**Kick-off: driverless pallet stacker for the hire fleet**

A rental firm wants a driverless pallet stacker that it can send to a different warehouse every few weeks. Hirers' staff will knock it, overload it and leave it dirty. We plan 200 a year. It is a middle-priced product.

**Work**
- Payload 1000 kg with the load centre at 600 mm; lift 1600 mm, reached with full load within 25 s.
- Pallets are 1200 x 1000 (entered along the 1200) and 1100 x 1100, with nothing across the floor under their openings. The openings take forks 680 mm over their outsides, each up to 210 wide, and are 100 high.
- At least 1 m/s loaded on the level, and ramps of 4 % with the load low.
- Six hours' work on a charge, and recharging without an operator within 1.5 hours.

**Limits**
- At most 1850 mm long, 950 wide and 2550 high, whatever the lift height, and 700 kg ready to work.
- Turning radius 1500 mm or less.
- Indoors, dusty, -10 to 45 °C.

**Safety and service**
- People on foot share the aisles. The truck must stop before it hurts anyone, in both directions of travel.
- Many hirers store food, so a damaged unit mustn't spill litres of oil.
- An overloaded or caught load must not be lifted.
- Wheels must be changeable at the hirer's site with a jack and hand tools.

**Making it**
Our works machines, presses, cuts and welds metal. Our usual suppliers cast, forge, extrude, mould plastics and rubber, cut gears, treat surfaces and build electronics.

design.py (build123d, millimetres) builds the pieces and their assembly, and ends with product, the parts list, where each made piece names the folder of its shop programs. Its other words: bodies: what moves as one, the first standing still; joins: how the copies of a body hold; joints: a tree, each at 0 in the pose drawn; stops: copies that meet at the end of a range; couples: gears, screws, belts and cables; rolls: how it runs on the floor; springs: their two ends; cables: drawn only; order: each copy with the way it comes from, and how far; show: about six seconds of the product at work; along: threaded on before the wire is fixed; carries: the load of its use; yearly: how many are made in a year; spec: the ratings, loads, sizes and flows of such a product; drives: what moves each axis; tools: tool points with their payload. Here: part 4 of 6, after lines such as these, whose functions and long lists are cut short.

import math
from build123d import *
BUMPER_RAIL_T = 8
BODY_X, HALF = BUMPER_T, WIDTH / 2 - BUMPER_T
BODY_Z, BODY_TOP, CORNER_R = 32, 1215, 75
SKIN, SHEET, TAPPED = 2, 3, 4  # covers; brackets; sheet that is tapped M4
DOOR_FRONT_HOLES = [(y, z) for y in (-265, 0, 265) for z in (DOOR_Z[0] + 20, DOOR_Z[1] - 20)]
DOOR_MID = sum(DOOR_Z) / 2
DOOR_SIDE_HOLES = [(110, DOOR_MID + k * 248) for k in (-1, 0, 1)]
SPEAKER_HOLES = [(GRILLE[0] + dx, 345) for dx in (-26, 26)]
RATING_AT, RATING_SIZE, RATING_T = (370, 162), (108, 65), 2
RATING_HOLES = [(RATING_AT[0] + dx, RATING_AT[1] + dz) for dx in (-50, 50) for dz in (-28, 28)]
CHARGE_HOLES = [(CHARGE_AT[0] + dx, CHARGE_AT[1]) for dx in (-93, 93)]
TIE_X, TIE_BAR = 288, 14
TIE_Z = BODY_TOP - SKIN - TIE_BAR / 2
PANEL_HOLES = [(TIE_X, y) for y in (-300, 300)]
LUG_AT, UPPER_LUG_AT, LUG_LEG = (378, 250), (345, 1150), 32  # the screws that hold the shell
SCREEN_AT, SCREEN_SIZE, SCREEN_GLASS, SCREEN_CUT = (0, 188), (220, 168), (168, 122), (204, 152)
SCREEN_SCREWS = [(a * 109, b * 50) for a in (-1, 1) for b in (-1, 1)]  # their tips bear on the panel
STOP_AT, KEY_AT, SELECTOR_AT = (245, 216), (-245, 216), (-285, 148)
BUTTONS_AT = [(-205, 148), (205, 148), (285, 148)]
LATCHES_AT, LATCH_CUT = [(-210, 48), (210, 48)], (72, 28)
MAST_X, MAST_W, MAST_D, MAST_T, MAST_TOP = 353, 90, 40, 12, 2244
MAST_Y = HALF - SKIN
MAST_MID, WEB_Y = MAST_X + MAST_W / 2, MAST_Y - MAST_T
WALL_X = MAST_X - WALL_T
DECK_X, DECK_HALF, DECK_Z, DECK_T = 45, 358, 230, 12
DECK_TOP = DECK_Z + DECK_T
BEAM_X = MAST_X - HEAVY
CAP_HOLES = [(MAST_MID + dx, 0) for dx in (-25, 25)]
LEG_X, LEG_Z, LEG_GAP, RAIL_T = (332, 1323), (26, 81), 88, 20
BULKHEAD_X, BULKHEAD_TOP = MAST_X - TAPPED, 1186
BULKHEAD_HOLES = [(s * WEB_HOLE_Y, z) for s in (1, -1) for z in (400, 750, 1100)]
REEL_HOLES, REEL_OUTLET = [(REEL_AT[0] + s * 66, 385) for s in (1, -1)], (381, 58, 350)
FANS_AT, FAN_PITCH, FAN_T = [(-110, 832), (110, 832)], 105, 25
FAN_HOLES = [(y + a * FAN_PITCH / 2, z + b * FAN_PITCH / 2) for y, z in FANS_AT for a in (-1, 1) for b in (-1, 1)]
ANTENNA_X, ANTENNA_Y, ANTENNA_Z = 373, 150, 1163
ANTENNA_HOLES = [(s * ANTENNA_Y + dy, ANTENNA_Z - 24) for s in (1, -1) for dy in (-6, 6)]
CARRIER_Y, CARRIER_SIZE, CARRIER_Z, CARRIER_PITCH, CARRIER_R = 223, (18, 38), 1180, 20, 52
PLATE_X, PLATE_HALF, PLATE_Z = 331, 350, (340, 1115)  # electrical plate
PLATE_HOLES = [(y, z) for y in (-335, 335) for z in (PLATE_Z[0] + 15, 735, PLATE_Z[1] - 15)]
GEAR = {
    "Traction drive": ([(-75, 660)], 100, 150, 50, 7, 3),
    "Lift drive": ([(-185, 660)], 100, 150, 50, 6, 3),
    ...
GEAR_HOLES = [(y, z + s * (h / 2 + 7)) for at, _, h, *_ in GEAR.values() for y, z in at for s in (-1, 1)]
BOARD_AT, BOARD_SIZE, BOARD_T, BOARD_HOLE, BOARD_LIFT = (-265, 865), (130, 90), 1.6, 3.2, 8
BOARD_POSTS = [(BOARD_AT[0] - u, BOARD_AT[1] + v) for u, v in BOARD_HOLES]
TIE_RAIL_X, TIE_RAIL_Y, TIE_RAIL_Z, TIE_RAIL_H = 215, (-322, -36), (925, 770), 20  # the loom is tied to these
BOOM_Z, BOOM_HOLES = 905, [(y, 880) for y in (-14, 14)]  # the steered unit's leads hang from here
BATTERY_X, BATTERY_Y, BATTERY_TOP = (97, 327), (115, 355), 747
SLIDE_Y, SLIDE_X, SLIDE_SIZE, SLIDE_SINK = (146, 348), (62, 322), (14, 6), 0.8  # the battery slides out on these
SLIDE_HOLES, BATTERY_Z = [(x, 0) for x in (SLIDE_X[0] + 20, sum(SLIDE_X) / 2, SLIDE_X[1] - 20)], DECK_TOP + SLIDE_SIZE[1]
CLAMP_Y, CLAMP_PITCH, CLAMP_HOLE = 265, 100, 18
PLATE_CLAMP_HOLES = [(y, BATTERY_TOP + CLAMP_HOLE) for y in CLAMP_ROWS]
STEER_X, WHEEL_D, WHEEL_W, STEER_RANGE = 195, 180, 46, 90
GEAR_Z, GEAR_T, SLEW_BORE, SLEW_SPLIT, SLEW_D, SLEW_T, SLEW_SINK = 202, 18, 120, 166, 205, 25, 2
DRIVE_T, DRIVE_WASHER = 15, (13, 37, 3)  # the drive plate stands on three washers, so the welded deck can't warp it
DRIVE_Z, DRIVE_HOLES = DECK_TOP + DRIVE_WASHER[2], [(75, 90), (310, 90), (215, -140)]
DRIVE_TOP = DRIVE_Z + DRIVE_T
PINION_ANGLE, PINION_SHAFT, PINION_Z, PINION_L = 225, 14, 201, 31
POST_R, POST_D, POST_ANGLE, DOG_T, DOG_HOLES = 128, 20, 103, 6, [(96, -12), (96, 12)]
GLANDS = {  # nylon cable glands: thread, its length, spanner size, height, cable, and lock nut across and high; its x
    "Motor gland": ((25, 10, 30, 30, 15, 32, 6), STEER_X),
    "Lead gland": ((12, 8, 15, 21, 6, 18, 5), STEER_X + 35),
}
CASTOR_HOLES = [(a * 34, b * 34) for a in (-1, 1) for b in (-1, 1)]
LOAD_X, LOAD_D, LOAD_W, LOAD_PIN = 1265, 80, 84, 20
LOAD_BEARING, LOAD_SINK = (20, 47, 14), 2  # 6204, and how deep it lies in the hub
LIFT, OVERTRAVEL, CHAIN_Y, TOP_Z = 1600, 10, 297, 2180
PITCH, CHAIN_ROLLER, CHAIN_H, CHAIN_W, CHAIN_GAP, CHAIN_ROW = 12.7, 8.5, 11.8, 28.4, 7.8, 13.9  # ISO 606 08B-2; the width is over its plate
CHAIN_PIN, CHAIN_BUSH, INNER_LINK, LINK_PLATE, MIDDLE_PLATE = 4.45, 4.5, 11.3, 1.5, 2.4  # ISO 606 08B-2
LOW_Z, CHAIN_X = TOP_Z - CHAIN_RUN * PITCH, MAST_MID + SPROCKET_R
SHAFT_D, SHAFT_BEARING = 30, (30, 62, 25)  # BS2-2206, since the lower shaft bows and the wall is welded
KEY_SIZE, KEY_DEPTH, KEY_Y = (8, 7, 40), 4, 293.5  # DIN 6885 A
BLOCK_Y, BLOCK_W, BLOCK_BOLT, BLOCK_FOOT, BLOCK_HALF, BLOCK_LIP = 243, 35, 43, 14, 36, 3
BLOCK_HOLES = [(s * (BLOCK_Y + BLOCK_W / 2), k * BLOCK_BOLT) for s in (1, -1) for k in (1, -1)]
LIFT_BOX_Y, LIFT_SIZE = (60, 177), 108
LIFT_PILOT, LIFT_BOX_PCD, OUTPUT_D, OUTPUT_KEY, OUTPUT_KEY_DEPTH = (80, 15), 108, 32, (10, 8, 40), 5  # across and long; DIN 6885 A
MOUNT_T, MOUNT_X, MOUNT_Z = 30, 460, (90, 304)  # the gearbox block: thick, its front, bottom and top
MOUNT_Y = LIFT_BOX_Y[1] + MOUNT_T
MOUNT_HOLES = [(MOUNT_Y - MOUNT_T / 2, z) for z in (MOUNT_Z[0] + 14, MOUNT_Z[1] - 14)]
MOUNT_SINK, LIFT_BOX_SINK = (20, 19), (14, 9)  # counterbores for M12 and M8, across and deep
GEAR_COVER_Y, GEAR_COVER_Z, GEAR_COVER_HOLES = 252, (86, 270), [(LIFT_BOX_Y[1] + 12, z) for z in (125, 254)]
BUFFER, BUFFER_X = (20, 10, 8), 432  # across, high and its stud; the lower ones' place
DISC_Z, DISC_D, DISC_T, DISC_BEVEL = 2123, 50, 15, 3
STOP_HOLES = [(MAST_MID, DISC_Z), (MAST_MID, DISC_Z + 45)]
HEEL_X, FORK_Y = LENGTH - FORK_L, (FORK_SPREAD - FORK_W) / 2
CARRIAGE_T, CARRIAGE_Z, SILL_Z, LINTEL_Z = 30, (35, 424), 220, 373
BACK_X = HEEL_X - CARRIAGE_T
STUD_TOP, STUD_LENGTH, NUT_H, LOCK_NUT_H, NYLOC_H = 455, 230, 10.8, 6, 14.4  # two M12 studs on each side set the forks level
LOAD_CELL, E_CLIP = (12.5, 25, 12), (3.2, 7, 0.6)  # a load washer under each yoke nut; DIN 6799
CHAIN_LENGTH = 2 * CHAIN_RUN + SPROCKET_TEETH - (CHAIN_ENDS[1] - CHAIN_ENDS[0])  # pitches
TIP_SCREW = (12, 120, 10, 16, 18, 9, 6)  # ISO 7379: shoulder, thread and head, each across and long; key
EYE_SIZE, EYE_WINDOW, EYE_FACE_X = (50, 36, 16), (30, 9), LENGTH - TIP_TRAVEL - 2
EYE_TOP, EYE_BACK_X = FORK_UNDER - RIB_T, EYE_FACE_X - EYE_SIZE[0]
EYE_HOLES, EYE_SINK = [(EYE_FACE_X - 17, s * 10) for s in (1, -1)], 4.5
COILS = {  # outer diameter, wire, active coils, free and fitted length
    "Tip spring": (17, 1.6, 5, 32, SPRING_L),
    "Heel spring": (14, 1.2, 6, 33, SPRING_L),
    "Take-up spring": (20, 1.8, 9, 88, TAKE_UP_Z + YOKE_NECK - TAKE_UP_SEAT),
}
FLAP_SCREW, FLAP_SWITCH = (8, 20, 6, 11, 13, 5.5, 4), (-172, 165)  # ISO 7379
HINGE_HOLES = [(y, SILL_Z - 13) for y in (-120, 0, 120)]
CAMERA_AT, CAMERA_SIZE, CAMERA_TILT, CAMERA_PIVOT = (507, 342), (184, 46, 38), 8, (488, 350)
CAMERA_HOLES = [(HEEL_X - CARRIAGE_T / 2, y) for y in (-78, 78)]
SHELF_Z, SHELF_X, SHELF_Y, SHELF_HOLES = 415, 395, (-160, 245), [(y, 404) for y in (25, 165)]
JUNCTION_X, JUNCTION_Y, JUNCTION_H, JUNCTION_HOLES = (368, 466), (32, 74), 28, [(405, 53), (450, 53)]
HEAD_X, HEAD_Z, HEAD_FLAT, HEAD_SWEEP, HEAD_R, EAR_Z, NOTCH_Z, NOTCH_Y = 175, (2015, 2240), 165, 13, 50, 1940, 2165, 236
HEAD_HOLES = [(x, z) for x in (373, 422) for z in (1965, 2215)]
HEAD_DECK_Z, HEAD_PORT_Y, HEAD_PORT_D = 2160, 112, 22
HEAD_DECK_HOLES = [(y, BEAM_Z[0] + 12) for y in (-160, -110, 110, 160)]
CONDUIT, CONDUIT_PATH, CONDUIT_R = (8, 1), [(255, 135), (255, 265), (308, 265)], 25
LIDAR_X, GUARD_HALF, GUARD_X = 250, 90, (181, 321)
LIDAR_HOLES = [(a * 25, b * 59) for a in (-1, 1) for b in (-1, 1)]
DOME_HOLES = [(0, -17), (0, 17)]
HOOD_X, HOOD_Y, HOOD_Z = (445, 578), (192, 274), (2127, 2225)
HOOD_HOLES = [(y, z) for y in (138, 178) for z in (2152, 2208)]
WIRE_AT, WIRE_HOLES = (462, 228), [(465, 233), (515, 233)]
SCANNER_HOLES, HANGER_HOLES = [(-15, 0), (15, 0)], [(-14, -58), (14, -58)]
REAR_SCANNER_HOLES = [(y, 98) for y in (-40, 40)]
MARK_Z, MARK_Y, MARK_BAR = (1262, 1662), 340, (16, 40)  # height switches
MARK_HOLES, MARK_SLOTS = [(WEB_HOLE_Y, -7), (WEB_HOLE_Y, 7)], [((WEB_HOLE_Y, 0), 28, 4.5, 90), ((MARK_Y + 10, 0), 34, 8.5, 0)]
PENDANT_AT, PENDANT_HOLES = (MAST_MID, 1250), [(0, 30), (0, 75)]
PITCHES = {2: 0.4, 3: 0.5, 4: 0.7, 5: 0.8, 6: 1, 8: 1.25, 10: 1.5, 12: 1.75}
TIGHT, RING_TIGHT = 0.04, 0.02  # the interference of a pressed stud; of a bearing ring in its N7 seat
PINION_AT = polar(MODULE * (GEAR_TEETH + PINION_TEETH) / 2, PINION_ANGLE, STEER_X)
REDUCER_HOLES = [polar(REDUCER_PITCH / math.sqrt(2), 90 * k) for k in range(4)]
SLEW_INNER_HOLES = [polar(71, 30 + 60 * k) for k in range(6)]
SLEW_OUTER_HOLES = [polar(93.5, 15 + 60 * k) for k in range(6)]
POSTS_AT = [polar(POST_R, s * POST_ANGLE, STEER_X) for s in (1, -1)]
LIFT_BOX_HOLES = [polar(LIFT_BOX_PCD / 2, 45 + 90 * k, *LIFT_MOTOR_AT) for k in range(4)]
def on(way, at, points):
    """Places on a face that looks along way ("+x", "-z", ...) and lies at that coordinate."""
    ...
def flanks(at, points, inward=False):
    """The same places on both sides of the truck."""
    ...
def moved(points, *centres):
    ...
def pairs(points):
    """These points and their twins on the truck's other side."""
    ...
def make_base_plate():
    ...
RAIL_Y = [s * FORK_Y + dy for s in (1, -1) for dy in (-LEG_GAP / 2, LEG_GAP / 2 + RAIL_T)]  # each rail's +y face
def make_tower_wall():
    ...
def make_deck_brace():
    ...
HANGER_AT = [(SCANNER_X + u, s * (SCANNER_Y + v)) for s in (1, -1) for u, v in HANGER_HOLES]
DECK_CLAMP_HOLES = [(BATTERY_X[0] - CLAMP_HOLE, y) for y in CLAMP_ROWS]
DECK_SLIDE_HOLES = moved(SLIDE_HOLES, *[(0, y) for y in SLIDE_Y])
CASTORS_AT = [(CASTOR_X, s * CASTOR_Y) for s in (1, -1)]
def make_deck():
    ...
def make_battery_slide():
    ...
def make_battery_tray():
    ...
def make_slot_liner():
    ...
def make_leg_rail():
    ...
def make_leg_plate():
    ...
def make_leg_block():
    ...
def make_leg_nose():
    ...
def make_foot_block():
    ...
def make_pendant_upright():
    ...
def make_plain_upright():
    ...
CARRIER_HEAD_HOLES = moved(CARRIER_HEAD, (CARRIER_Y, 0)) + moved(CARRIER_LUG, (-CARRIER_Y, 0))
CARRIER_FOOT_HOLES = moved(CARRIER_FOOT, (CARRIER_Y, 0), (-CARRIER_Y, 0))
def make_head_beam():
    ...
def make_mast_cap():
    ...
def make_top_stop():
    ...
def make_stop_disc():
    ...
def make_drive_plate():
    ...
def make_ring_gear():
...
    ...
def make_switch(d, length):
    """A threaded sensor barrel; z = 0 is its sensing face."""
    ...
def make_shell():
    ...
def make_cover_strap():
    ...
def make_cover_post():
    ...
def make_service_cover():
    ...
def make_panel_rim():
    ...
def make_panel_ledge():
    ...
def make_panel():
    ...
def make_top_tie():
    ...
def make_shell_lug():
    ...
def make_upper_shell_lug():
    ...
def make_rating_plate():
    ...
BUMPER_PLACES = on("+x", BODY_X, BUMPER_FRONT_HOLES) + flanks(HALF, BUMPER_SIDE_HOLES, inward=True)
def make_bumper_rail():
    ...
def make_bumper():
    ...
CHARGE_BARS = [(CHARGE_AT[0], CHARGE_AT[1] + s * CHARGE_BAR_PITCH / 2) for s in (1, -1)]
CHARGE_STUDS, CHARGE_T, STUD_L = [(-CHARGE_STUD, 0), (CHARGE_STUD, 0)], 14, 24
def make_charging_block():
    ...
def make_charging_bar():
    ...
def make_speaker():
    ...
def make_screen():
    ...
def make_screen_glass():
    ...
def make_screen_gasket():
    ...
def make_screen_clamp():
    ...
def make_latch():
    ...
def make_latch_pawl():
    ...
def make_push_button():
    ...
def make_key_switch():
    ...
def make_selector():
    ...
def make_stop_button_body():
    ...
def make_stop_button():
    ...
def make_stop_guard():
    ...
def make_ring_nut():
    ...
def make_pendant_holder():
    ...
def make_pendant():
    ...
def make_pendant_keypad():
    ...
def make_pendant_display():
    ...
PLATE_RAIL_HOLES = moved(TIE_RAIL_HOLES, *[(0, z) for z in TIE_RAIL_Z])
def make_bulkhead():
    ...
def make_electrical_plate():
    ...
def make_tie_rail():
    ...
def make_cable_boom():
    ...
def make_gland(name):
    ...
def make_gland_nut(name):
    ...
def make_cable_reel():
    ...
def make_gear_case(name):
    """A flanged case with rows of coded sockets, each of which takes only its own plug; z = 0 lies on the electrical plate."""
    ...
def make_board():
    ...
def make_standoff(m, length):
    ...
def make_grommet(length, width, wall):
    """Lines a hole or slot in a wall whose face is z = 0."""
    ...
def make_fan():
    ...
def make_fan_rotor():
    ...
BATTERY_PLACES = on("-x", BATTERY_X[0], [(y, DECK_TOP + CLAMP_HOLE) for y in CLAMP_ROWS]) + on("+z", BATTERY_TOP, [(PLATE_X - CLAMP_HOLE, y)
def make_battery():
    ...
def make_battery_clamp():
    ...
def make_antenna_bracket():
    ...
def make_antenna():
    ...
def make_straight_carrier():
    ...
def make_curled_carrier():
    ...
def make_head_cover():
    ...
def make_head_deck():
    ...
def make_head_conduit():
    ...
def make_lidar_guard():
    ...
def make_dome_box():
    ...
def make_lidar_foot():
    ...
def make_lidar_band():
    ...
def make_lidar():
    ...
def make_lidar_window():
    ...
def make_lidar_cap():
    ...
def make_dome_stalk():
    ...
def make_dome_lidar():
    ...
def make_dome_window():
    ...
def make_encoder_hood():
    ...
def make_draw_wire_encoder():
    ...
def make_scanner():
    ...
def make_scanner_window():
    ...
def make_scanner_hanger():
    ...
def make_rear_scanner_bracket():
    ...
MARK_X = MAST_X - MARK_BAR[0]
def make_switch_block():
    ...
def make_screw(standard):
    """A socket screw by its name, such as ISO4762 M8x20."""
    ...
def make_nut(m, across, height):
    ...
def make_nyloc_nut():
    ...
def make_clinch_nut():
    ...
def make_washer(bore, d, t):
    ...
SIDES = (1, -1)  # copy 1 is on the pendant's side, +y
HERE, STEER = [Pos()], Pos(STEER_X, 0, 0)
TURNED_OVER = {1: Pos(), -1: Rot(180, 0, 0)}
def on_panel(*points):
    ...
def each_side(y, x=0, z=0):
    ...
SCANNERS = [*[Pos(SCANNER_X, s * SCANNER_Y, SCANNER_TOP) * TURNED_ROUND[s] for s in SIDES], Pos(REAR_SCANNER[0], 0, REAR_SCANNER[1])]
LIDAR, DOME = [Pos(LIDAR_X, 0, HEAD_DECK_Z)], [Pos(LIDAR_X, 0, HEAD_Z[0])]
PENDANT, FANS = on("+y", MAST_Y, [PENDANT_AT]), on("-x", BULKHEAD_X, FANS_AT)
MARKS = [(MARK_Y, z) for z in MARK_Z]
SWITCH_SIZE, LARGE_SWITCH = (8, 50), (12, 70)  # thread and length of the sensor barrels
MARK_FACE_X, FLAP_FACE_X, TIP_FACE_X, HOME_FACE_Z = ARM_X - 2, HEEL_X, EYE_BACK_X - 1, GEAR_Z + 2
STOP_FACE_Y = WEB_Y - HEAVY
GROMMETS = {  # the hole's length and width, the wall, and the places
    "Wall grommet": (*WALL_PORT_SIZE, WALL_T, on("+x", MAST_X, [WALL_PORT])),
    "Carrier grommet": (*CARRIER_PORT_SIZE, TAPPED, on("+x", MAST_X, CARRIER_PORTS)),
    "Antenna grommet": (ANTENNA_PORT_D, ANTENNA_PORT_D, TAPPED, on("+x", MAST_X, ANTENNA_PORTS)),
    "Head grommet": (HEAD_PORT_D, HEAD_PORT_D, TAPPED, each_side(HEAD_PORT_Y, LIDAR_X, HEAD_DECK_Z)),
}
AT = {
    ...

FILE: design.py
    "Wire end nut": on("-z", SHELF_Z - SHEET, [WIRE_AT]),
    "Clinch nut": on("-z", LINTEL_Z - SHEET, CAMERA_HOLES) + on("+x", PLATE_X + TAPPED, PLATE_CLAMP_HOLES) + on("+x", MAST_X, pairs([UPPER_LUG_AT])),
    "Heel switch": on("+x", FLAP_FACE_X, [FLAP_SWITCH]),
    "Heel switch nut": on("-x", BACK_X, [FLAP_SWITCH]),
    **dict.fromkeys(["Shell", "Service cover", "Panel rim", "Panel", "Rating plate", "Bumper rail", "Bumper", "Charging block", "Speaker"], HERE),
    **dict.fromkeys(["Cover strap", "Cover post"], [Pos(0, 0, DOOR_MID) * TURNED_OVER[s] * Pos(0, 0, -DOOR_MID) for s in SIDES]),
    "Panel ledge": on_panel((0, 0, -SKIN)),
    "Top tie": [Pos(TIE_X, 0, TIE_Z)],
    "Shell lug": [Pos(WALL_X, s * MAST_Y, LUG_AT[1]) * TURNED_OVER[s] for s in SIDES],
    "Upper shell lug": [Pos(BULKHEAD_X, s * MAST_Y, UPPER_LUG_AT[1]) * TURNED_OVER[s] for s in SIDES],
    "Charging bar": on("+y", HALF, CHARGE_BARS),
    "Charging bar nut": on("-y", HALF - CHARGE_T, moved(CHARGE_STUDS, *CHARGE_BARS)),
    **dict.fromkeys(["Touch screen", "Screen gasket", "Screen glass", "Screen clamp"], on_panel(SCREEN_AT)),
    **dict.fromkeys(["Panel latch", "Latch pawl"], on_panel(*LATCHES_AT)),
    **dict(zip(["Reset button", "Start button", "Pause button"], [[p] for p in on_panel(*BUTTONS_AT)])),
    "Key switch": on_panel(KEY_AT),
    "Mode selector": on_panel(SELECTOR_AT),
    **dict.fromkeys(["Emergency stop button body", "Emergency stop button", "Stop button guard"], on_panel(STOP_AT)),
    "Ring nut": on_panel(*BUTTONS_AT, KEY_AT, SELECTOR_AT, STOP_AT),
    **dict.fromkeys(["Pendant holder", "Pendant", "Pendant keypad", "Pendant display"], PENDANT),
    **dict.fromkeys(["Bulkhead", "Electrical plate", "Battery", "Cable boom", "Cable reel"], HERE),
    "Tie rail": [Pos(0, 0, z) for z in TIE_RAIL_Z],
    **{name: on("+z", BOOM_Z, [(x, 0)]) for name, (_, x) in GLANDS.items()},
    **{f"{name} nut": on("-z", BOOM_Z - SHEET, [(x, 0)]) for name, (_, x) in GLANDS.items()},
    **{name: on("-x", PLATE_X, row[0]) for name, row in GEAR.items()},
    "Distribution board": on("-x", PLATE_X - BOARD_LIFT, [BOARD_AT]),
    "Board standoff": on("-x", PLATE_X + TAPPED, BOARD_POSTS),
    "Plate standoff": on("-x", MAST_X, PLATE_HOLES),
    **dict.fromkeys(["Fan", "Fan rotor"], FANS),
    "Battery clamp": [Pos(BATTERY_X[0], CLAMP_Y, DECK_TOP), Pos(PLATE_X, CLAMP_Y, BATTERY_TOP)],
    "Antenna bracket": each_side(ANTENNA_Y),
    "Antenna": each_side(ANTENNA_Y, ANTENNA_X, ANTENNA_Z),
    "Antenna nut": on("-z", ANTENNA_Z - SKIN, [(ANTENNA_X, s * ANTENNA_Y) for s in SIDES]),
    "Straight cable carrier": [Pos(0, CARRIER_Y, 0)],
    "Curled cable carrier": [Pos(0, -CARRIER_Y, 0)],
    **dict.fromkeys(["Head cover", "Head deck", "Lidar guard", "Dome box", "Encoder hood", "Draw-wire encoder", "Rear sensor bracket"], HERE),
    "Head conduit": [Pos(0, 0, HEAD_DECK_Z + CONDUIT[0] / 2) * TURNED_OVER[s] for s in SIDES],
    **dict.fromkeys(["Lidar foot", "Lidar band", "Navigation lidar", "Lidar window", "Lidar cap"], LIDAR),
    **dict.fromkeys(["Dome stalk", "Dome sensor", "Dome window"], DOME),
    **dict.fromkeys(["Safety scanner", "Scanner window"], SCANNERS),
    "Corner sensor hanger": SCANNERS[:2],
    "Switch block": [Pos(0, 0, z) for z in MARK_Z],
    "Height switch": on("+x", MARK_FACE_X, MARKS),
    "Height switch nut": on("-x", MARK_X, MARKS) + on("+x", MAST_X, MARKS),
    **{name: row[3] for name, row in GROMMETS.items()},
}

SCREWS = {
    "Castor screw": ("ISO10642 M8x20", on("+z", DECK_TOP, moved(CASTOR_HOLES, *CASTORS_AT))),
    "Post screw": ("ISO10642 M8x20", on("+z", DECK_TOP, POSTS_AT)),
    "Slide screw": ("ISO10642 M4x12", on("+z", BATTERY_Z - SLIDE_SINK, DECK_SLIDE_HOLES)),
    "Wheel pin screw, thread lock": ("ISO4026 M8x30", on("+z", (LOAD_D + PIN_D) / 2 + 30, [(LOAD_X, y - RAIL_T / 2) for y in RAIL_Y])),
    "Drive plate screw, thread lock": ("ISO4762 M12x30", on("+z", DRIVE_TOP, DRIVE_HOLES)),
    "Gear screw, thread lock": ("ISO4762 M8x50", on("+z", GEAR_Z + GEAR_T + SLEW_T - 9, moved(SLEW_INNER_HOLES, (STEER_X, 0)))),
    "Slewing bearing screw": ("ISO4762 M8x35", on("+z", DRIVE_TOP, moved(SLEW_OUTER_HOLES, (STEER_X, 0)))),
    "Dog screw, thread lock": ("ISO4762 M6x16", on("-z", GEAR_Z - DOG_T, moved(DOG_HOLES, (STEER_X, 0)))),
    "Reducer screw": ("ISO4762 M5x16", on("+z", DRIVE_TOP + 8, moved(REDUCER_HOLES, PINION_AT))),
    "Pinion screw, thread lock": ("ISO4762 M5x12", on("-z", PINION_Z - 2, [PINION_AT])),
    "Lower block screw": ("ISO4762 M8x25", on("+x", MAST_X + BLOCK_FOOT, moved(BLOCK_HOLES, (0, LOW_Z)))),
    "Top block screw": ("ISO4762 M8x35", on("+x", MAST_X + BLOCK_FOOT, moved(BLOCK_HOLES, (0, TOP_Z)))),
    "Axle screw, thread lock": ("ISO4026 M8x20", on("+x", MAST_MID + SHAFT_D / 2 + 20, pairs([(BLOCK_Y + BLOCK_W / 2, TOP_Z)]))),
    "Gearbox screw, thread lock": ("ISO4762 M8x35", on("+y", MOUNT_Y - LIFT_BOX_SINK[1], LIFT_BOX_HOLES)),
    "Gearbox block screw": ("ISO4762 M12x100", on("+x", MOUNT_X - MOUNT_SINK[1], MOUNT_HOLES)),
    "Gear cover screw, thread lock": ("ISO7380 M4x8", on("+x", MOUNT_X + SKIN, GEAR_COVER_HOLES)),
    "Shaft end screw, thread lock": ("ISO10642 M8x20", [p * Pos(0, 0, WASHER_T) for p in AT["Shaft washer"]]),
    "Stop disc screw": ("ISO10642 M10x50", flanks(STOP_FACE_Y - DISC_T, STOP_HOLES[:1], inward=True)),
    "Top stop screw": ("ISO10642 M10x35", flanks(STOP_FACE_Y, STOP_HOLES[1:], inward=True)),
    "Cap screw, thread lock": ("ISO7380 M4x10", on("+z", MAST_TOP + SHEET, moved(CAP_HOLES, *[(0, s * (MAST_Y - MAST_T / 2)) for s in SIDES]))),
    "Anchor block screw": ("ISO10642 M10x45", on("+x", HEEL_X, ANCHOR_BOLTS)),
    "Photo sensor screw, thread lock": ("ISO4762 M4x20", on("-z", EYE_TOP - EYE_SIZE[2] + EYE_SINK, moved(EYE_HOLES, (0, FORK_Y), (0, -FORK_Y)))),
    "Hinge screw, thread lock": ("ISO7380 M4x10", on("-x", BACK_X - 1.5, HINGE_HOLES)),
    "Camera screw, thread lock": ("ISO4762 M5x12", flanks(CAMERA_SIZE[0] / 2 + SHEET, [CAMERA_PIVOT])),
    "Camera bracket screw": ("ISO10642 M6x60", on("+z", CARRIAGE_Z[1], CAMERA_HOLES)),
    "Shelf screw, thread lock": ("ISO4762 M5x12", on("-x", BACK_X - SHEET, SHELF_HOLES)),
    "Junction box screw": ("ISO7380 M4x10", on("+z", SHELF_Z, JUNCTION_HOLES)),
    "Bulkhead screw, thread lock": ("ISO7380 M5x12", on("-x", BULKHEAD_X, BULKHEAD_HOLES)),
    "Reel screw, thread lock": ("ISO7380 M4x8", on("+x", MAST_X + SHEET, REEL_HOLES)),
    "Lug screw, thread lock": ("ISO7380 M6x14", on("-x", WALL_X - SHEET, pairs([LUG_AT]))),
    "Upper lug screw, thread lock": ("ISO7380 M6x12", on("-x", BULKHEAD_X - SHEET, pairs([UPPER_LUG_AT]))),
    "Fan screw": ("ISO7380 M4x30", on("-x", BULKHEAD_X - FAN_T, FAN_HOLES)),
    "Antenna bracket screw": ("ISO7380 M4x6", on("+x", MAST_X + SKIN, ANTENNA_HOLES)),
    "Carrier screw": ("ISO7380 M4x8", on("+x", MAST_X + 2.5, CARRIER_FOOT_HOLES + CARRIER_HEAD_HOLES)),
    "Plate screw": ("ISO7380 M4x10", on("-x", PLATE_X, PLATE_HOLES)),
    "Case screw, nylon patch": ("ISO7380 M4x6", on("-x", PLATE_X - 2, GEAR_HOLES)),  # liquid thread lock would crack the polycarbonate cases
    "Board screw": ("ISO7380 M3x6", on("-x", PLATE_X - BOARD_LIFT - BOARD_T, BOARD_POSTS)),
    "Rail screw, thread lock": ("ISO7380 M4x8", on("-x", PLATE_X - SHEET, PLATE_RAIL_HOLES + BOOM_HOLES)),
    "Battery screw, thread lock": ("ISO7380 M6x12", [p * Pos(0, 0, SHEET) for p in BATTERY_PLACES]),
    "Clamp screw, thread lock": ("ISO7380 M6x12", on("+z", DECK_TOP + SHEET, DECK_CLAMP_HOLES) + on("-x", PLATE_X - SHEET, PLATE_CLAMP_HOLES)),
    "Sensor screw": ("ISO7380 M4x10", [p * Pos(u, v, t) for p, t in zip(SCANNERS, (TAPPED, TAPPED, SHEET)) for u, v in SCANNER_HOLES]),
    "Hanger screw": ("ISO10642 M4x16", on("+z", DECK_TOP, HANGER_AT)),
    "Rear bracket screw, thread lock": ("ISO4762 M5x12", on("+x", MAST_X + SHEET, REAR_SCANNER_HOLES)),
    "Switch block screw": ("ISO4762 M4x25", on("-x", MARK_X, moved(MARK_HOLES, *[(0, z) for z in MARK_Z]))),
    "Holder screw": ("ISO10642 M4x10", on("+y", MAST_Y + 5, moved(PENDANT_HOLES, PENDANT_AT))),
    "Head deck screw, thread lock": ("ISO4762 M5x12", on("-x", BEAM_X - TAPPED, HEAD_DECK_HOLES)),
    "Foot screw": ("ISO7380 M4x8", on("+z", HEAD_DECK_Z + 4, moved(LIDAR_HOLES, (LIDAR_X, 0)))),
    "Stalk screw": ("ISO7380 M4x10", on("+z", HEAD_Z[0] + SHEET, moved(DOME_HOLES, (LIDAR_X, 0)))),
    "Hood screw, thread lock": ("ISO4762 M5x12", on("+x", MAST_X + SHEET, HOOD_HOLES)),
    "Draw-wire screw": ("ISO7380 M4x10", on("+z", HOOD_Z[1], WIRE_HOLES)),
    "Head cover screw": ("ISO7380 M4x10", flanks(HALF, HEAD_HOLES)),
    "Bumper screw, thread lock": ("ISO7380 M5x8", [p * Pos(0, 0, SKIN) for p in BUMPER_PLACES]),
    "Fitting screw": ("ISO7380 M4x10", on("+y", HALF, CHARGE_HOLES) + flanks(HALF, [(TIE_X, TIE_Z)])),
    "Speaker screw": ("ISO7380 M4x10", on("-y", -HALF, SPEAKER_HOLES)),
    "Screen clamp screw": ("ISO4762 M4x10", [on_panel(SCREEN_AT)[0] * p for p in on("-z", -SKIN - 10, SCREEN_SCREWS)]),

    "Rating plate screw": ("ISO4762 M2x4", on("-y", -HALF - RATING_T, RATING_HOLES)),
    "Panel screw, thread lock": ("ISO7380 M4x10", on("+z", BODY_TOP, PANEL_HOLES)),
    "Cover screw, thread lock": ("ISO7380 M4x6", on("-x", BODY_X, DOOR_FRONT_HOLES) + flanks(HALF, DOOR_SIDE_HOLES)),
}
AT.update({name: places for name, (_, places) in SCREWS.items()})


def placed(name, piece):
    return [place * piece for place in AT[name]]


def screws(name):
    return placed(name, make_screw(SCREWS[name][0]))


if __name__ == "__main__":
    assembly = Compound(children=[
        *placed("Base plate", make_base_plate()),  # Base plate
        *placed("Tower wall", make_tower_wall()),  # Tower wall
        *placed("Deck", make_deck()),  # Deck
        *placed("Battery tray", make_battery_tray()),  # Battery tray
        *placed("Pendant upright", make_pendant_upright()),  # Pendant upright
        *placed("Plain upright", make_plain_upright()),  # Plain upright
        *placed("Head beam", make_head_beam()),  # Head beam
        *placed("Deck brace", make_deck_brace()),  # Deck brace
        *placed("Slot liner", make_slot_liner()),  # Slot liner
        *placed("Leg rail", make_leg_rail()),  # Leg rail
        *placed("Leg plate", make_leg_plate()),  # Leg plate
        *placed("Leg block", make_leg_block()),  # Leg block
        *placed("Leg nose", make_leg_nose()),  # Leg nose
        *placed("Foot block", make_foot_block()),  # Foot block
        *placed("Block ledge", make_block_ledge()),  # Block ledge
        *placed("Chain keeper", make_chain_keeper()),  # Chain keeper
        *placed("Mast cap", make_mast_cap()),  # Mast cap
        *placed("Top stop", make_top_stop()),  # Top stop
        *placed("Stop disc", make_stop_disc()),  # Stop disc
        *placed("Bottom buffer", make_buffer()),  # Bottom buffer
        *placed("Top buffer", make_buffer()),  # Top buffer
        *placed("Battery slide", make_battery_slide()),  # Battery slide
        *placed("Drive plate", make_drive_plate()),  # Drive plate
        *placed("Drive plate washer", make_washer(*DRIVE_WASHER)),  # Drive plate washer
        *placed("Wheel gearbox", make_wheel_gearbox()),  # Wheel gearbox
        *placed("Traction motor", make_traction_motor()),  # Traction motor
        *placed("Traction brake", make_traction_brake()),  # Traction brake
        *placed("Traction encoder", make_traction_encoder()),  # Traction encoder
        *placed("Drive wheel", make_drive_wheel()),  # Drive wheel
        *placed("Drive tyre", make_drive_tyre()),  # Drive tyre
        *placed("Ring gear", make_ring_gear()),  # Ring gear
        *placed("Steering dog", make_steering_dog()),  # Steering dog
        *placed("Slewing bearing inner ring", make_slew_inner_ring()),  # Slewing bearing inner ring
        *placed("Slewing bearing outer ring", make_slew_outer_ring()),  # Slewing bearing outer ring
        *placed("Steering post", make_steering_post()),  # Steering post
        *placed("Steering reducer", make_steering_reducer()),  # Steering reducer
        *placed("Steering motor", make_steering_motor()),  # Steering motor
        *placed("Steering encoder", make_steering_encoder()),  # Steering encoder
        *placed("Steering output", make_steering_output()),  # Steering output
        *placed("Pinion", make_pinion()),  # Pinion
        *placed("Pinion key", make_key(PINION_KEY, 3)),  # Pinion key
        *placed("Pinion washer", make_washer(5.5, 20, 2)),  # Pinion washer
        *placed("Steering home switch", make_switch(*LARGE_SWITCH)),  # Steering home switch
        *placed("Home switch nut", make_nut(12, 17, 4)),  # Home switch nut
        *placed("Castor housing", make_castor_housing()),  # Castor housing
        *placed("Castor plunger", make_castor_plunger()),  # Castor plunger
        *placed("Castor spring", make_castor_spring()),  # Castor spring
        *placed("Castor fork", make_castor_fork()),  # Castor fork
        *placed("Castor wheels", make_castor_wheels()),  # Castor wheels
        *placed("Castor tyre", make_castor_tyre()),  # Castor tyre
        *placed("Load wheel", make_load_wheel()),  # Load wheel
        *placed("Load tyre", make_load_tyre()),  # Load tyre
        *placed("Load wheel pin", make_load_pin()),  # Load wheel pin
        *placed("Wheel sleeve", make_wheel_sleeve()),  # Wheel sleeve
        *placed("Wheel bearing inner ring", make_inner_ring(LOAD_BEARING)),  # Wheel bearing inner ring
        *placed("Wheel bearing outer ring", make_outer_ring(LOAD_BEARING)),  # Wheel bearing outer ring
        *placed("Wheel cap", make_wheel_cap()),  # Wheel cap
        *placed("Lower shaft", make_lower_shaft()),  # Lower shaft
        *placed("Top shaft", make_top_shaft()),  # Top shaft
        *placed("Sprocket key", make_key(KEY_SIZE, KEY_DEPTH)),  # Sprocket key
        *placed("Gear key", make_key(KEY_SIZE, KEY_DEPTH)),  # Gear key
        *placed("Output key", make_key(OUTPUT_KEY, OUTPUT_KEY_DEPTH)),  # Output key
        *placed("Long shaft spacer", make_shaft_spacer()),  # Long shaft spacer
        *placed("Bearing block", make_bearing_block()),  # Bearing block
        *placed("Shaft bearing inner ring", make_inner_ring(SHAFT_BEARING)),  # Shaft bearing inner ring
        *placed("Shaft bearing outer ring", make_outer_ring(SHAFT_BEARING)),  # Shaft bearing outer ring
        *placed("Sprocket", make_sprocket()),  # Sprocket
        *placed("Axle block", make_axle_block()),  # Axle block
        *placed("Idler sprocket", make_idler()),  # Idler sprocket
        *placed("Idler race", make_idler_race()),  # Idler race
        *placed("Shaft washer", make_shaft_washer()),  # Shaft washer
        *placed("Lift chain", make_chain()),  # Lift chain
        *placed("Lift gearbox", make_lift_gearbox()),  # Lift gearbox
        *placed("Lift motor", make_lift_motor()),  # Lift motor
        *placed("Lift brake", make_lift_brake()),  # Lift brake
        *placed("Lift encoder", make_lift_encoder()),  # Lift encoder
        *placed("Gearbox block", make_gearbox_block()),  # Gearbox block
        *placed("Gear cover", make_gear_cover()),  # Gear cover
        *placed("Lift gear", make_lift_gear()),  # Lift gear
        *placed("Lift pinion", make_lift_pinion()),  # Lift pinion
        *placed("Lift output", make_lift_output()),  # Lift output
        *placed("Carriage plate", make_carriage_plate()),  # Carriage plate
        *placed("Hinge fixed leaf", make_hinge_fixed_leaf()),  # Hinge fixed leaf
        *placed("Depth camera", make_camera()),  # Depth camera
        *placed("Camera bracket", make_camera_bracket()),  # Camera bracket
        *placed("Carriage shelf", make_carriage_shelf()),  # Carriage shelf
        *placed("Junction box", make_junction_box()),  # Junction box
        *placed("Trunk gland", make_gland("Lead gland")),  # Trunk gland
        *placed("Roller arm", make_roller_arm()),  # Roller arm
        *placed("Mast roller stud", make_roller_stud()),  # Mast roller stud
        *placed("Mast roller", make_roller_ring()),  # Mast roller
        *placed("Mast roller cover", make_roller_cover()),  # Mast roller cover
        *placed("Anchor block", make_anchor_block()),  # Anchor block
        *placed("Chain yoke", make_chain_yoke()),  # Chain yoke
        *placed("Connecting link", make_connecting_link()),  # Connecting link
        *placed("Connecting link middle plate", make_link_plate(-MIDDLE_PLATE / 2, MIDDLE_PLATE, CHAIN_BUSH)),  # Connecting link middle plate
        *placed("Connecting link cover plate", make_link_plate(-CHAIN_W / 2, LINK_PLATE, CHAIN_PIN - TIGHT)),  # Connecting link cover plate
        *placed("Link clip", make_e_clip()),  # Link clip
        *placed("Slack switch tab", make_slack_switch_tab()),  # Slack switch tab
        *placed("Slack chain switch", make_switch(*SWITCH_SIZE)),  # Slack chain switch
        *placed("Slack switch nut", make_nut(8, 13, 4)),  # Slack switch nut
        *placed("Anchor stud", make_anchor_stud()),  # Anchor stud
        *placed("Chain load cell", make_washer(*LOAD_CELL)),  # Chain load cell
        *placed("Yoke nut", make_nyloc_nut()),  # Yoke nut
        *placed("Yoke lock nut", make_nut(12, 18, LOCK_NUT_H)),  # Yoke lock nut
        *placed("Take-up spring", make_spring("Take-up spring")),  # Take-up spring
        *placed("Anchor nut", make_nut(12, 18, NUT_H)),  # Anchor nut
        *placed("Anchor lock nut", make_nut(12, 18, LOCK_NUT_H)),  # Anchor lock nut
        *placed("Fork", make_fork()),  # Fork
        *placed("Tip carrier", make_tip_carrier()),  # Tip carrier
        *placed("Tip bush", make_tip_bush()),  # Tip bush
        *placed("Tip stiffener", make_tip_stiffener()),  # Tip stiffener
        *placed("Tip cheek left", make_tip_cheek_left()),  # Tip cheek left
        *placed("Tip cheek right", make_tip_cheek_right()),  # Tip cheek right
        *placed("Tip rib", make_tip_rib()),  # Tip rib
        *placed("Fork stiffener", make_fork_stiffener()),  # Fork stiffener
        *placed("Outer fork stiffener", make_outer_fork_stiffener()),  # Outer fork stiffener
        *placed("Fork duct", make_fork_duct()),  # Fork duct
        *placed("Tip guide screw, thread lock", make_shoulder_screw(*TIP_SCREW)),  # Tip guide screw, thread lock
        *placed("Tip spring", make_spring("Tip spring")),  # Tip spring
        *placed("Tip switch", make_switch(*LARGE_SWITCH)),  # Tip switch
        *placed("Tip switch nut", make_nut(12, 17, 4)),  # Tip switch nut
        *placed("Tip photo sensor", make_photo_sensor()),  # Tip photo sensor
        *placed("Heel plate", make_heel_plate()),  # Heel plate
        *placed("Hinge moving leaf", make_hinge_moving_leaf()),  # Hinge moving leaf
        *placed("Heel knob", make_heel_knob()),  # Heel knob
        *placed("Heel stop screw, thread lock", make_shoulder_screw(*FLAP_SCREW)),  # Heel stop screw, thread lock
        *placed("Heel spring", make_spring("Heel spring")),  # Heel spring
        *placed("Wire end", make_wire_end()),  # Wire end
        *placed("Wire end nut", make_nut(4, 7, 3.2)),  # Wire end nut
        *placed("Clinch nut", make_clinch_nut()),  # Clinch nut
        *placed("Heel switch", make_switch(*SWITCH_SIZE)),  # Heel switch
        *placed("Heel switch nut", make_nut(8, 13, 4)),  # Heel switch nut
        *placed("Shell", make_shell()),  # Shell
        *placed("Service cover", make_service_cover()),  # Service cover
        *placed("Panel rim", make_panel_rim()),  # Panel rim
        *placed("Panel", make_panel()),  # Panel
        *placed("Rating plate", make_rating_plate()),  # Rating plate
        *placed("Bumper rail", make_bumper_rail()),  # Bumper rail
        *placed("Bumper", make_bumper()),  # Bumper
        *placed("Charging block", make_charging_block()),  # Charging block
        *placed("Speaker", make_speaker()),  # Speaker
        *placed("Cover strap", make_cover_strap()),  # Cover strap
        *placed("Cover post", make_cover_post()),  # Cover post
        *placed("Panel ledge", make_panel_ledge()),  # Panel ledge
        *placed("Top tie", make_top_tie()),  # Top tie
        *placed("Shell lug", make_shell_lug()),  # Shell lug
        *placed("Upper shell lug", make_upper_shell_lug()),  # Upper shell lug
        *placed("Charging bar", make_charging_bar()),  # Charging bar
        *placed("Charging bar nut", make_nut(8, 13, 4)),  # Charging bar nut
        *placed("Touch screen", make_screen()),  # Touch screen
        *placed("Screen gasket", make_screen_gasket()),  # Screen gasket
        *placed("Screen glass", make_screen_glass()),  # Screen glass
        *placed("Screen clamp", make_screen_clamp()),  # Screen clamp
        *placed("Panel latch", make_latch()),  # Panel latch
        *placed("Latch pawl", make_latch_pawl()),  # Latch pawl
        *placed("Reset button", make_push_button()),  # Reset button
        *placed("Start button", make_push_button()),  # Start button
        *placed("Pause button", make_push_button()),  # Pause button
        *placed("Key switch", make_key_switch()),  # Key switch
        *placed("Mode selector", make_selector()),  # Mode selector
        *placed("Emergency stop button body", make_stop_button_body()),  # Emergency stop button body
        *placed("Emergency stop button", make_stop_button()),  # Emergency stop button
        *placed("Stop button guard", make_stop_guard()),  # Stop button guard
        *placed("Ring nut", make_ring_nut()),  # Ring nut
        *placed("Pendant holder", make_pendant_holder()),  # Pendant holder
        *placed("Pendant", make_pendant()),  # Pendant
        *placed("Pendant keypad", make_pendant_keypad()),  # Pendant keypad
        *placed("Pendant display", make_pendant_display()),  # Pendant display
        *placed("Bulkhead", make_bulkhead()),  # Bulkhead
        *placed("Electrical plate", make_electrical_plate()),  # Electrical plate
        *placed("Battery", make_battery()),  # Battery
        *placed("Traction drive", make_gear_case("Traction drive")),  # Traction drive
        *placed("Lift drive", make_gear_case("Lift drive")),  # Lift drive
        *placed("Steering drive", make_gear_case("Steering drive")),  # Steering drive
        *placed("Main fuse", make_gear_case("Main fuse")),  # Main fuse
        *placed("Contactor", make_gear_case("Contactor")),  # Contactor
        *placed("Pre-charge relay", make_gear_case("Pre-charge relay")),  # Pre-charge relay
        *placed("Bus bar", make_gear_case("Bus bar")),  # Bus bar
        *placed("Braking chopper", make_gear_case("Braking chopper")),  # Braking chopper
        *placed("Converter", make_gear_case("Converter")),  # Converter
        *placed("Navigation controller", make_gear_case("Navigation controller")),  # Navigation controller
        *placed("Safety controller", make_gear_case("Safety controller")),  # Safety controller
        *placed("Router", make_gear_case("Router")),  # Router
        *placed("Distribution board", make_board()),  # Distribution board
        *placed("Board standoff", make_standoff(3, 12)),  # Board standoff
        *placed("Plate standoff", make_standoff(4, 18)),  # Plate standoff
        *placed("Tie rail", make_tie_rail()),  # Tie rail
        *placed("Cable boom", make_cable_boom()),  # Cable boom
        *placed("Motor gland", make_gland("Motor gland")),  # Motor gland
        *placed("Motor gland nut", make_gland_nut("Motor gland")),  # Motor gland nut
        *placed("Lead gland", make_gland("Lead gland")),  # Lead gland
        *placed("Lead gland nut", make_gland_nut("Lead gland")),  # Lead gland nut
        *placed("Cable reel", make_cable_reel()),  # Cable reel
        *placed("Fan", make_fan()),  # Fan
        *placed("Fan rotor", make_fan_rotor()),  # Fan rotor
        *placed("Battery clamp", make_battery_clamp()),  # Battery clamp
        *placed("Antenna bracket", make_antenna_bracket()),  # Antenna bracket
        *placed("Antenna", make_antenna()),  # Antenna
        *placed("Antenna nut", make_nut(6, 10, 3.2)),  # Antenna nut
        *placed("Straight cable carrier", make_straight_carrier()),  # Straight cable carrier
        *placed("Curled cable carrier", make_curled_carrier()),  # Curled cable carrier
        *placed("Head cover", make_head_cover()),  # Head cover
        *placed("Head deck", make_head_deck()),  # Head deck
        *placed("Head conduit", make_head_conduit()),  # Head conduit
        *placed("Lidar guard", make_lidar_guard()),  # Lidar guard
        *placed("Dome box", make_dome_box()),  # Dome box
        *placed("Encoder hood", make_encoder_hood()),  # Encoder hood
        *placed("Draw-wire encoder", make_draw_wire_encoder()),  # Draw-wire encoder
        *placed("Rear sensor bracket", make_rear_scanner_bracket()),  # Rear sensor bracket
        *placed("Lidar foot", make_lidar_foot()),  # Lidar foot
        *placed("Lidar band", make_lidar_band()),  # Lidar band
        *placed("Navigation lidar", make_lidar()),  # Navigation lidar
        *placed("Lidar window", make_lidar_window()),  # Lidar window
        *placed("Lidar cap", make_lidar_cap()),  # Lidar cap
        *placed("Dome stalk", make_dome_stalk()),  # Dome stalk
        *placed("Dome sensor", make_dome_lidar()),  # Dome sensor
        *placed("Dome window", make_dome_window()),  # Dome window
        *placed("Safety scanner", make_scanner()),  # Safety scanner
        *placed("Scanner window", make_scanner_window()),  # Scanner window
        *placed("Corner sensor hanger", make_scanner_hanger()),  # Corner sensor hanger
        *placed("Switch block", make_switch_block()),  # Switch block
        *placed("Height switch", make_switch(*SWITCH_SIZE)),  # Height switch
        *placed("Height switch nut", make_nut(8, 13, 4)),  # Height switch nut
        *placed("Wall grommet", make_grommet(*GROMMETS["Wall grommet"][:3])),  # Wall grommet
        *placed("Carrier grommet", make_grommet(*GROMMETS["Carrier grommet"][:3])),  # Carrier grommet
        *placed("Antenna grommet", make_grommet(*GROMMETS["Antenna grommet"][:3])),  # Antenna grommet
        *placed("Head grommet", make_grommet(*GROMMETS["Head grommet"][:3])),  # Head grommet
        *screws("Castor screw"),  # Castor screw
        *screws("Post screw"),  # Post screw
        *screws("Slide screw"),  # Slide screw
        *screws("Drive plate screw, thread lock"),  # Drive plate screw, thread lock
        *screws("Wheel pin screw, thread lock"),  # Wheel pin screw, thread lock
        *screws("Gear screw, thread lock"),  # Gear screw, thread lock
        *screws("Slewing bearing screw"),  # Slewing bearing screw
        *screws("Dog screw, thread lock"),  # Dog screw, thread lock
        *screws("Reducer screw"),  # Reducer screw
        *screws("Pinion screw, thread lock"),  # Pinion screw, thread lock
        *screws("Lower block screw"),  # Lower block screw
        *screws("Top block screw"),  # Top block screw
        *screws("Axle screw, thread lock"),  # Axle screw, thread lock
        *screws("Gearbox screw, thread lock"),  # Gearbox screw, thread lock
        *screws("Gearbox block screw"),  # Gearbox block screw
        *screws("Gear cover screw, thread lock"),  # Gear cover screw, thread lock
        *screws("Shaft end screw, thread lock"),  # Shaft end screw, thread lock
        *screws("Stop disc screw"),  # Stop disc screw
        *screws("Top stop screw"),  # Top stop screw
        *screws("Cap screw, thread lock"),  # Cap screw, thread lock
        *screws("Anchor block screw"),  # Anchor block screw
        *screws("Photo sensor screw, thread lock"),
        *screws("Hinge screw, thread lock"),  # Hinge screw, thread lock
        *screws("Camera screw, thread lock"),  # Camera screw, thread lock
        *screws("Camera bracket screw"),  # Camera bracket screw
        *screws("Shelf screw, thread lock"),  # Shelf screw, thread lock
        *screws("Junction box screw"),  # Junction box screw
        *screws("Bulkhead screw, thread lock"),  # Bulkhead screw, thread lock
        *screws("Lug screw, thread lock"),  # Lug screw, thread lock
        *screws("Upper lug screw, thread lock"),  # Upper lug screw, thread lock
        *screws("Reel screw, thread lock"),  # Reel screw, thread lock
        *screws("Fan screw"),  # Fan screw
        *screws("Antenna bracket screw"),  # Antenna bracket screw
        *screws("Carrier screw"),  # Carrier screw
        *screws("Plate screw"),  # Plate screw
        *screws("Case screw, nylon patch"),  # Case screw, nylon patch
        *screws("Board screw"),  # Board screw
        *screws("Rail screw, thread lock"),  # Rail screw, thread lock
        *screws("Battery screw, thread lock"),  # Battery screw, thread lock
        *screws("Clamp screw, thread lock"),  # Clamp screw, thread lock
        *screws("Sensor screw"),  # Sensor screw
        *screws("Hanger screw"),  # Hanger screw
        *screws("Rear bracket screw, thread lock"),  # Rear bracket screw, thread lock
        *screws("Switch block screw"),  # Switch block screw
        *screws("Holder screw"),  # Holder screw
        *screws("Head deck screw, thread lock"),  # Head deck screw, thread lock
        *screws("Foot screw"),  # Foot screw
        *screws("Stalk screw"),  # Stalk screw
        *screws("Hood screw, thread lock"),  # Hood screw, thread lock
        *screws("Draw-wire screw"),  # Draw-wire screw
        *screws("Head cover screw"),  # Head cover screw
        *screws("Bumper screw, thread lock"),  # Bumper screw, thread lock
        *screws("Fitting screw"),  # Fitting screw
        *screws("Speaker screw"),  # Speaker screw
        *screws("Screen clamp screw"),  # Screen clamp screw
        *screws("Rating plate screw"),  # Rating plate screw
        *screws("Panel screw, thread lock"),  # Panel screw, thread lock
        *screws("Cover screw, thread lock"),  # Cover screw, thread lock
    ])


# ---------------------------------------------------------------- the product

S355, S235, DC01, FREE_STEEL, STAINLESS = "structural steel S355", "mild steel S235", "steel DC01", "free-cutting steel 11SMnPb30", "stainless steel 304"
DARK, MINT, GREY, ZINC, TREAD = "#444444 paint", "#3ce9c3 paint", "#6b6b6b paint", "zinc steel", "#6a3f2a plastic"
MADE = [
    (S355, DARK, ["Tower wall", "Deck", "Deck brace", "Leg rail", "Leg plate", "Leg block", "Leg nose", "Foot block", "Block ledge", "Chain keeper", "Pendant upright", "Plain upright", "Head beam"]),
    (S355, DARK, ["Carriage plate", "Roller arm", "Fork", "Fork stiffener", "Outer fork stiffener", "Tip carrier", "Tip stiffener", "Anchor block"]),
    (S355, MINT, ["Base plate"]),
    (S235, DARK, ["Fork duct", "Slack switch tab", "Tip cheek left", "Tip cheek right", "Tip rib", "Top stop", "Head conduit"]),
    (S355, ZINC, ["Chain yoke", "Drive plate", "Gearbox block"]),
    (S235, ZINC, ["Steering dog", "Long shaft spacer"]),
    (S235, MINT, ["Top tie"]),
    (DC01, MINT, ["Shell", "Cover strap", "Cover post", "Service cover", "Panel rim", "Panel ledge", "Shell lug", "Upper shell lug", "Slot liner"]),
    (DC01, GREY, ["Panel"]),
    (DC01, DARK, ["Battery tray", "Battery clamp", "Mast cap", "Bulkhead", "Camera bracket", "Carriage shelf", "Head cover", "Head deck", "Lidar guard", "Dome box", "Encoder hood", "Corner sensor hanger", "Rear sensor bracket"]),
    ("galvanised steel DX51D", ZINC, ["Electrical plate", "Tie rail", "Cable boom", "Gear cover"]),
    (STAINLESS, "stainless steel", ["Heel plate", "Antenna bracket"]),
    (FREE_STEEL, ZINC, ["Steering post", "Wheel sleeve", "Wheel cap", "Shaft washer", "Heel knob"]),
    ("steel C45", "steel", ["Ring gear", "Pinion", "Load wheel pin"]),
    ("case-hardening steel 16MnCr5", "steel", ["Lift gear", "Lift pinion"]),
    ("alloy steel 42CrMo4", "steel", ["Lower shaft"]),
    ("hardened shaft steel", "chrome", ["Top shaft"]),
    ("aluminium 6061-T6", "aluminium", ["Bearing block", "Axle block", "Switch block"]),
    ("acetal (POM)", "white plastic", ["Battery slide"]),
    ("aluminium 5052-H32", "aluminium", ["Rating plate"]),
    ("brass C360", "brass", ["Stop disc"]),
    ("spring steel", "steel", list(COILS)),
    ("FR4", "green plastic", ["Distribution board"]),
]


def tapped(places, d, depth, pitch=None, male=False):
    """The threads of a bought piece, each from its place inward."""
    return [{"male": male, "d": d, "pitch": pitch or PITCHES[d], "from": list(p.position), "to": list((p * Pos(0, 0, -depth)).position)} for p in places]


def barrel(d, length):
    return tapped(HERE, d, length - 6, 1, male=True)


def thin_nut(d):
    return {"bought": f"sensor lock nut M{d}x1", "material": "brass", "finish": "nickel", "grams": d // 3, "threads": tapped([Pos(0, 0, 4)], d, 4, 1)}


def shoulder_screw(d, length, m, thread, grams):
    threads = tapped([Pos(0, 0, -length)], m, thread, male=True)
    return {"bought": f"shoulder screw ISO 7379 {d} x {length}, M{m}", "material": "steel", "finish": "blackened steel", "grams": grams, "threads": threads}


def unit(bought, parts):
    """The pieces of one bought unit: material, finish, grams and threads of each."""
    return {name: {"bought": bought, "material": p[0], "finish": p[1], "grams": p[2], **({"threads": p[3]} if len(p) > 3 else {})} for name, p in parts.items()}


def gland(name, bought, grams, nut_grams):
    m, thread, *_, nut = GLANDS[name][0]
    return unit(bought, {name: ("PA6", BLACK, grams, tapped(HERE, m, thread, 1.5, male=True)), f"{name} nut": ("PA6", BLACK, nut_grams, tapped([Pos(0, 0, nut)], m, nut, 1.5))})


BLACK, CASE, CONTROL_THREAD = "black plastic", "#2b2b2b paint", tapped(HERE, 22, 16, 1.5, male=True)
BOUGHT = {
    **unit("wheel drive: 48 V 1500 W 3000 rpm servo motor, 8 N m brake, two-channel encoder, 23.5:1 bevel and planetary gearbox, polyurethane wheel 180", {
        "Wheel gearbox": ("ductile iron", "#8a8d90 paint", 9500, tapped(on("+z", GEAR_Z, SLEW_INNER_HOLES), 8, FLANGE_T)),
        "Drive wheel": ("steel", "#b9bcc0 paint", 4600), "Drive tyre": ("TPU", TREAD, 420),
        "Traction motor": ("aluminium", CASE, 6800), "Traction brake": ("steel", "steel", 1300), "Traction encoder": ("aluminium", BLACK, 250)}),
    **unit("steering gearmotor: 48 V 200 W 3000 rpm servo motor, absolute encoder, 40:1 planetary gearbox", {
        "Steering reducer": ("steel", "aluminium", 1100), "Steering motor": ("aluminium", CASE, 950), "Steering encoder": ("aluminium", BLACK, 120),
        "Steering output": ("steel", "steel", 150, tapped(on("-z", STEERING_SHAFT_END, [(0, 0)]), 5, 14))}),
    **unit("lift gearmotor: 48 V 2000 W 3000 rpm servo motor, 10 N m brake, absolute encoder, 50:1 planetary gearbox of 330 N m, peak 590, shaft 32 on taper rollers for 9 kN, peak 18", {
        "Lift gearbox": ("steel", "#d9d9dc paint", 6600, tapped(on("+y", LIFT_BOX_Y[1], LIFT_BOX_HOLES), 8, LIFT_FLANGE - 2)),
        "Lift output": ("steel", "steel", 1000, tapped([Pos(0, 0, OUTPUT_L)], *END_THREAD)),
        "Lift motor": ("aluminium", "#d8d0b8 paint", 7600), "Lift brake": ("steel", "#d8d0b8 paint", 2000), "Lift encoder": ("aluminium", "#d8d0b8 paint", 350)}),
    **unit("sealed crossed roller slewing bearing 120 x 205 x 25", {
        "Slewing bearing inner ring": ("steel", "steel", 1900), "Slewing bearing outer ring": ("steel", "steel", 2100, tapped(on("+z", SLEW_SINK + SLEW_T, SLEW_OUTER_HOLES), 8, SLEW_T))}),
    **unit("sprung twin-wheel swivel castor 75, polyurethane, 300 kg, 12 of travel, spring set to 900 N", {
        "Castor housing": ("steel", CASE, 1800, tapped(on("+z", DECK_Z, CASTOR_HOLES), 8, 12)), "Castor plunger": ("steel", ZINC, 680), "Castor spring": ("spring steel", "steel", 200), "Castor fork": ("steel", ZINC, 1100),
        "Castor wheels": ("aluminium", "aluminium", 500), "Castor tyre": ("TPU", TREAD, 65)}),
    **unit("polyurethane load roller 80 x 84 for 6204 bearings, 750 kg", {"Load wheel": ("steel", "#b9bcc0 paint", 1190), "Load tyre": ("TPU", TREAD, 180)}),
    **dict.fromkeys(["Wheel bearing inner ring", "Wheel bearing outer ring"], {"bought": "BEARING 6204"}),
    **unit("sealed spherical roller bearing BS2-2206, 30 x 62 x 25, static 60 kN", {"Shaft bearing inner ring": ("steel", "steel", 130), "Shaft bearing outer ring": ("steel", "steel", 210)}),
    **unit("weld-in combined mast roller bearing 65, its side roller set by an eccentric", {
        "Mast roller stud": ("steel", "steel", 250), "Mast roller": ("steel", "steel", 350), "Mast roller cover": ("steel", "steel", 110)}),
    **unit("large washer ISO 7093 M12, 13 x 37 x 3", {"Drive plate washer": ("steel", ZINC, 22)}),
    **unit("parallel key DIN 6885 A 8 x 7 x 40", dict.fromkeys(["Sprocket key", "Gear key"], ("steel", "steel", 17))),
    **unit("parallel key DIN 6885 A 10 x 8 x 40", {"Output key": ("steel", "steel", 24)}),
    **unit("parallel key DIN 6885 A 5 x 5 x 25", {"Pinion key": ("steel", "steel", 5)}),
    **unit("shaft end washer 5.5 x 20 x 2", {"Pinion washer": ("steel", ZINC, 5)}),
    **unit("sprocket 08B-2, 16 teeth, hardened, bore 30, keyway 8", {"Sprocket": ("steel", "blackened steel", 420)}),
    **unit("idler sprocket 08B-2, 16 teeth, hardened, on sealed needle rollers, bore 30, static 45 kN", {"Idler sprocket": ("steel", "blackened steel", 360), "Idler race": ("steel", "steel", 80)}),
    **unit(f"roller chain 08B-2, duplex, {CHAIN_LENGTH} pitches, 31 kN", {"Lift chain": ("steel", "blackened steel", 5700)}),
    **unit("press-fit connecting link 08B-2, 31 kN: pin plate", {"Connecting link": ("steel", "steel", 11)}),
    **unit("press-fit connecting link 08B-2, 31 kN: middle plate", {"Connecting link middle plate": ("steel", "steel", 4.3)}),
    **unit("press-fit connecting link 08B-2, 31 kN: cover plate", {"Connecting link cover plate": ("steel", "steel", 2.7)}),
    **unit("load washer for M12, 12.5 x 25 x 12, 10 kN, breaking load 30 kN, wired in pairs", {"Chain load cell": (STAINLESS, "stainless steel", 32)}),
    "Link clip": {"bought": "DIN6799 3.2"},
    "Anchor stud": {"bought": f"ROD M12x{STUD_LENGTH}"},
    "Anchor nut": {"bought": "ISO4032 M12"},
    "Yoke nut": {"bought": "ISO7040 M12"},
    **dict.fromkeys(["Anchor lock nut", "Yoke lock nut"], {"bought": "ISO4035 M12"}),
    **unit("polyurethane stop buffer 20 x 10, stud M6", dict.fromkeys(["Bottom buffer", "Top buffer"], ("rubber", "black rubber", 8, tapped(HERE, 6, BUFFER[2], male=True)))),
    "Tip guide screw, thread lock": shoulder_screw(*TIP_SCREW[:4], 130),
    **unit("steel-backed PTFE plain bush 12 x 14 x 15", {"Tip bush": ("steel", "steel", 4.6)}),
    "Heel stop screw, thread lock": shoulder_screw(*FLAP_SCREW[:4], 15),
    **unit("inductive switch M12 x 70, range 2, 24 V", {"Tip switch": ("brass", "nickel", 35, barrel(*LARGE_SWITCH))}),
    **unit("inductive switch M8 x 50, range 3 on all metals, 24 V", dict.fromkeys(["Heel switch", "Height switch", "Slack chain switch"], ("brass", "nickel", 18, barrel(*SWITCH_SIZE)))),
    **unit("inductive switch M12 x 70, range 4, 24 V", {"Steering home switch": ("brass", "nickel", 35, barrel(*LARGE_SWITCH))}),
    **unit("photoelectric time-of-flight sensor in a steel case 50 x 36 x 16, fan of 100 degrees, range 1 m, 24 V", {"Tip photo sensor": ("steel", "blackened steel", 85)}),
    **dict.fromkeys(["Slack switch nut", "Heel switch nut", "Height switch nut"], thin_nut(8)),
    **dict.fromkeys(["Home switch nut", "Tip switch nut"], thin_nut(12)),
    **unit("cranked stainless hinge 280 long", {"Hinge fixed leaf": (STAINLESS, "stainless steel", 210), "Hinge moving leaf": (STAINLESS, "stainless steel", 100)}),
    **unit("depth camera, 24 V 6 W", {"Depth camera": ("aluminium", "#4a4a4a paint", 520, tapped(flanks(CAMERA_SIZE[0] / 2, [CAMERA_PIVOT]), 5, 10))}),
    **unit("sensor junction box with safe inputs and two load cell amplifiers, 10 ports and trunk terminals, 24 V", {
        "Junction box": ("PBT-GF30", BLACK, 180, tapped(on("+z", SHELF_Z - SHEET, JUNCTION_HOLES), 4, 8) + tapped(AT["Trunk gland"], 12, 10, 1.5))}),
    **unit("nylon cable gland M12 x 1.5 with strain relief", {"Trunk gland": ("PA6", BLACK, 4, tapped(HERE, *GLANDS["Lead gland"][0][:2], 1.5, male=True))}),
    **unit("safety contact edge on an aluminium rail, bent to a U", {"Bumper rail": ("aluminium", CASE, 700, tapped(BUMPER_PLACES, 5, BUMPER_RAIL_T)), "Bumper": ("rubber EPDM", "#303030 rubber", 650)}),
    **unit("charging contact plate, two poles, 100 A", {"Charging block": ("PA6-GF30 V0", "#444444 plastic", 260, tapped(on("+y", MAST_Y, CHARGE_HOLES), 4, 10)), "Charging bar": ("brass", "brass", 105, tapped(on("+z", 0, CHARGE_STUDS), 8, STUD_L, male=True))}),
    "Charging bar nut": {"bought": "ISO4035 M8"},

    **unit("voice alarm speaker, 24 V 5 W", {"Speaker": ("ABS", BLACK, 240, tapped(on("-y", -MAST_Y, SPEAKER_HOLES), 4, 10))}),
    **unit("touch screen 8 inch, 24 V 8 W", {
        "Touch screen": ("ABS", "#3a3a3a plastic", 700), "Screen gasket": ("silicone", "black rubber", 3), "Screen glass": ("glass", "#5e5e5e plastic", 55),
        "Screen clamp": ("aluminium", "aluminium", 120, tapped(on("+z", -SKIN - 2, SCREEN_SCREWS), 4, 6))}),
    **unit("flush slam latch 78 x 35", {"Panel latch": ("zinc", "chrome", 90), "Latch pawl": ("zinc", ZINC, 40)}),
    **unit("lit push button 22 mm, 24 V, blue", {"Reset button": ("steel", "#b5d8ee plastic", 35, CONTROL_THREAD)}),
    **unit("lit push button 22 mm, 24 V, green", {"Start button": ("steel", "#dfe8b8 plastic", 35, CONTROL_THREAD)}),
    **unit("lit push button 22 mm, 24 V, red", {"Pause button": ("steel", "#ecc5bd plastic", 35, CONTROL_THREAD)}),
    **unit("key switch 22 mm, 2 positions", {"Key switch": ("zinc", "chrome", 70, CONTROL_THREAD)}),
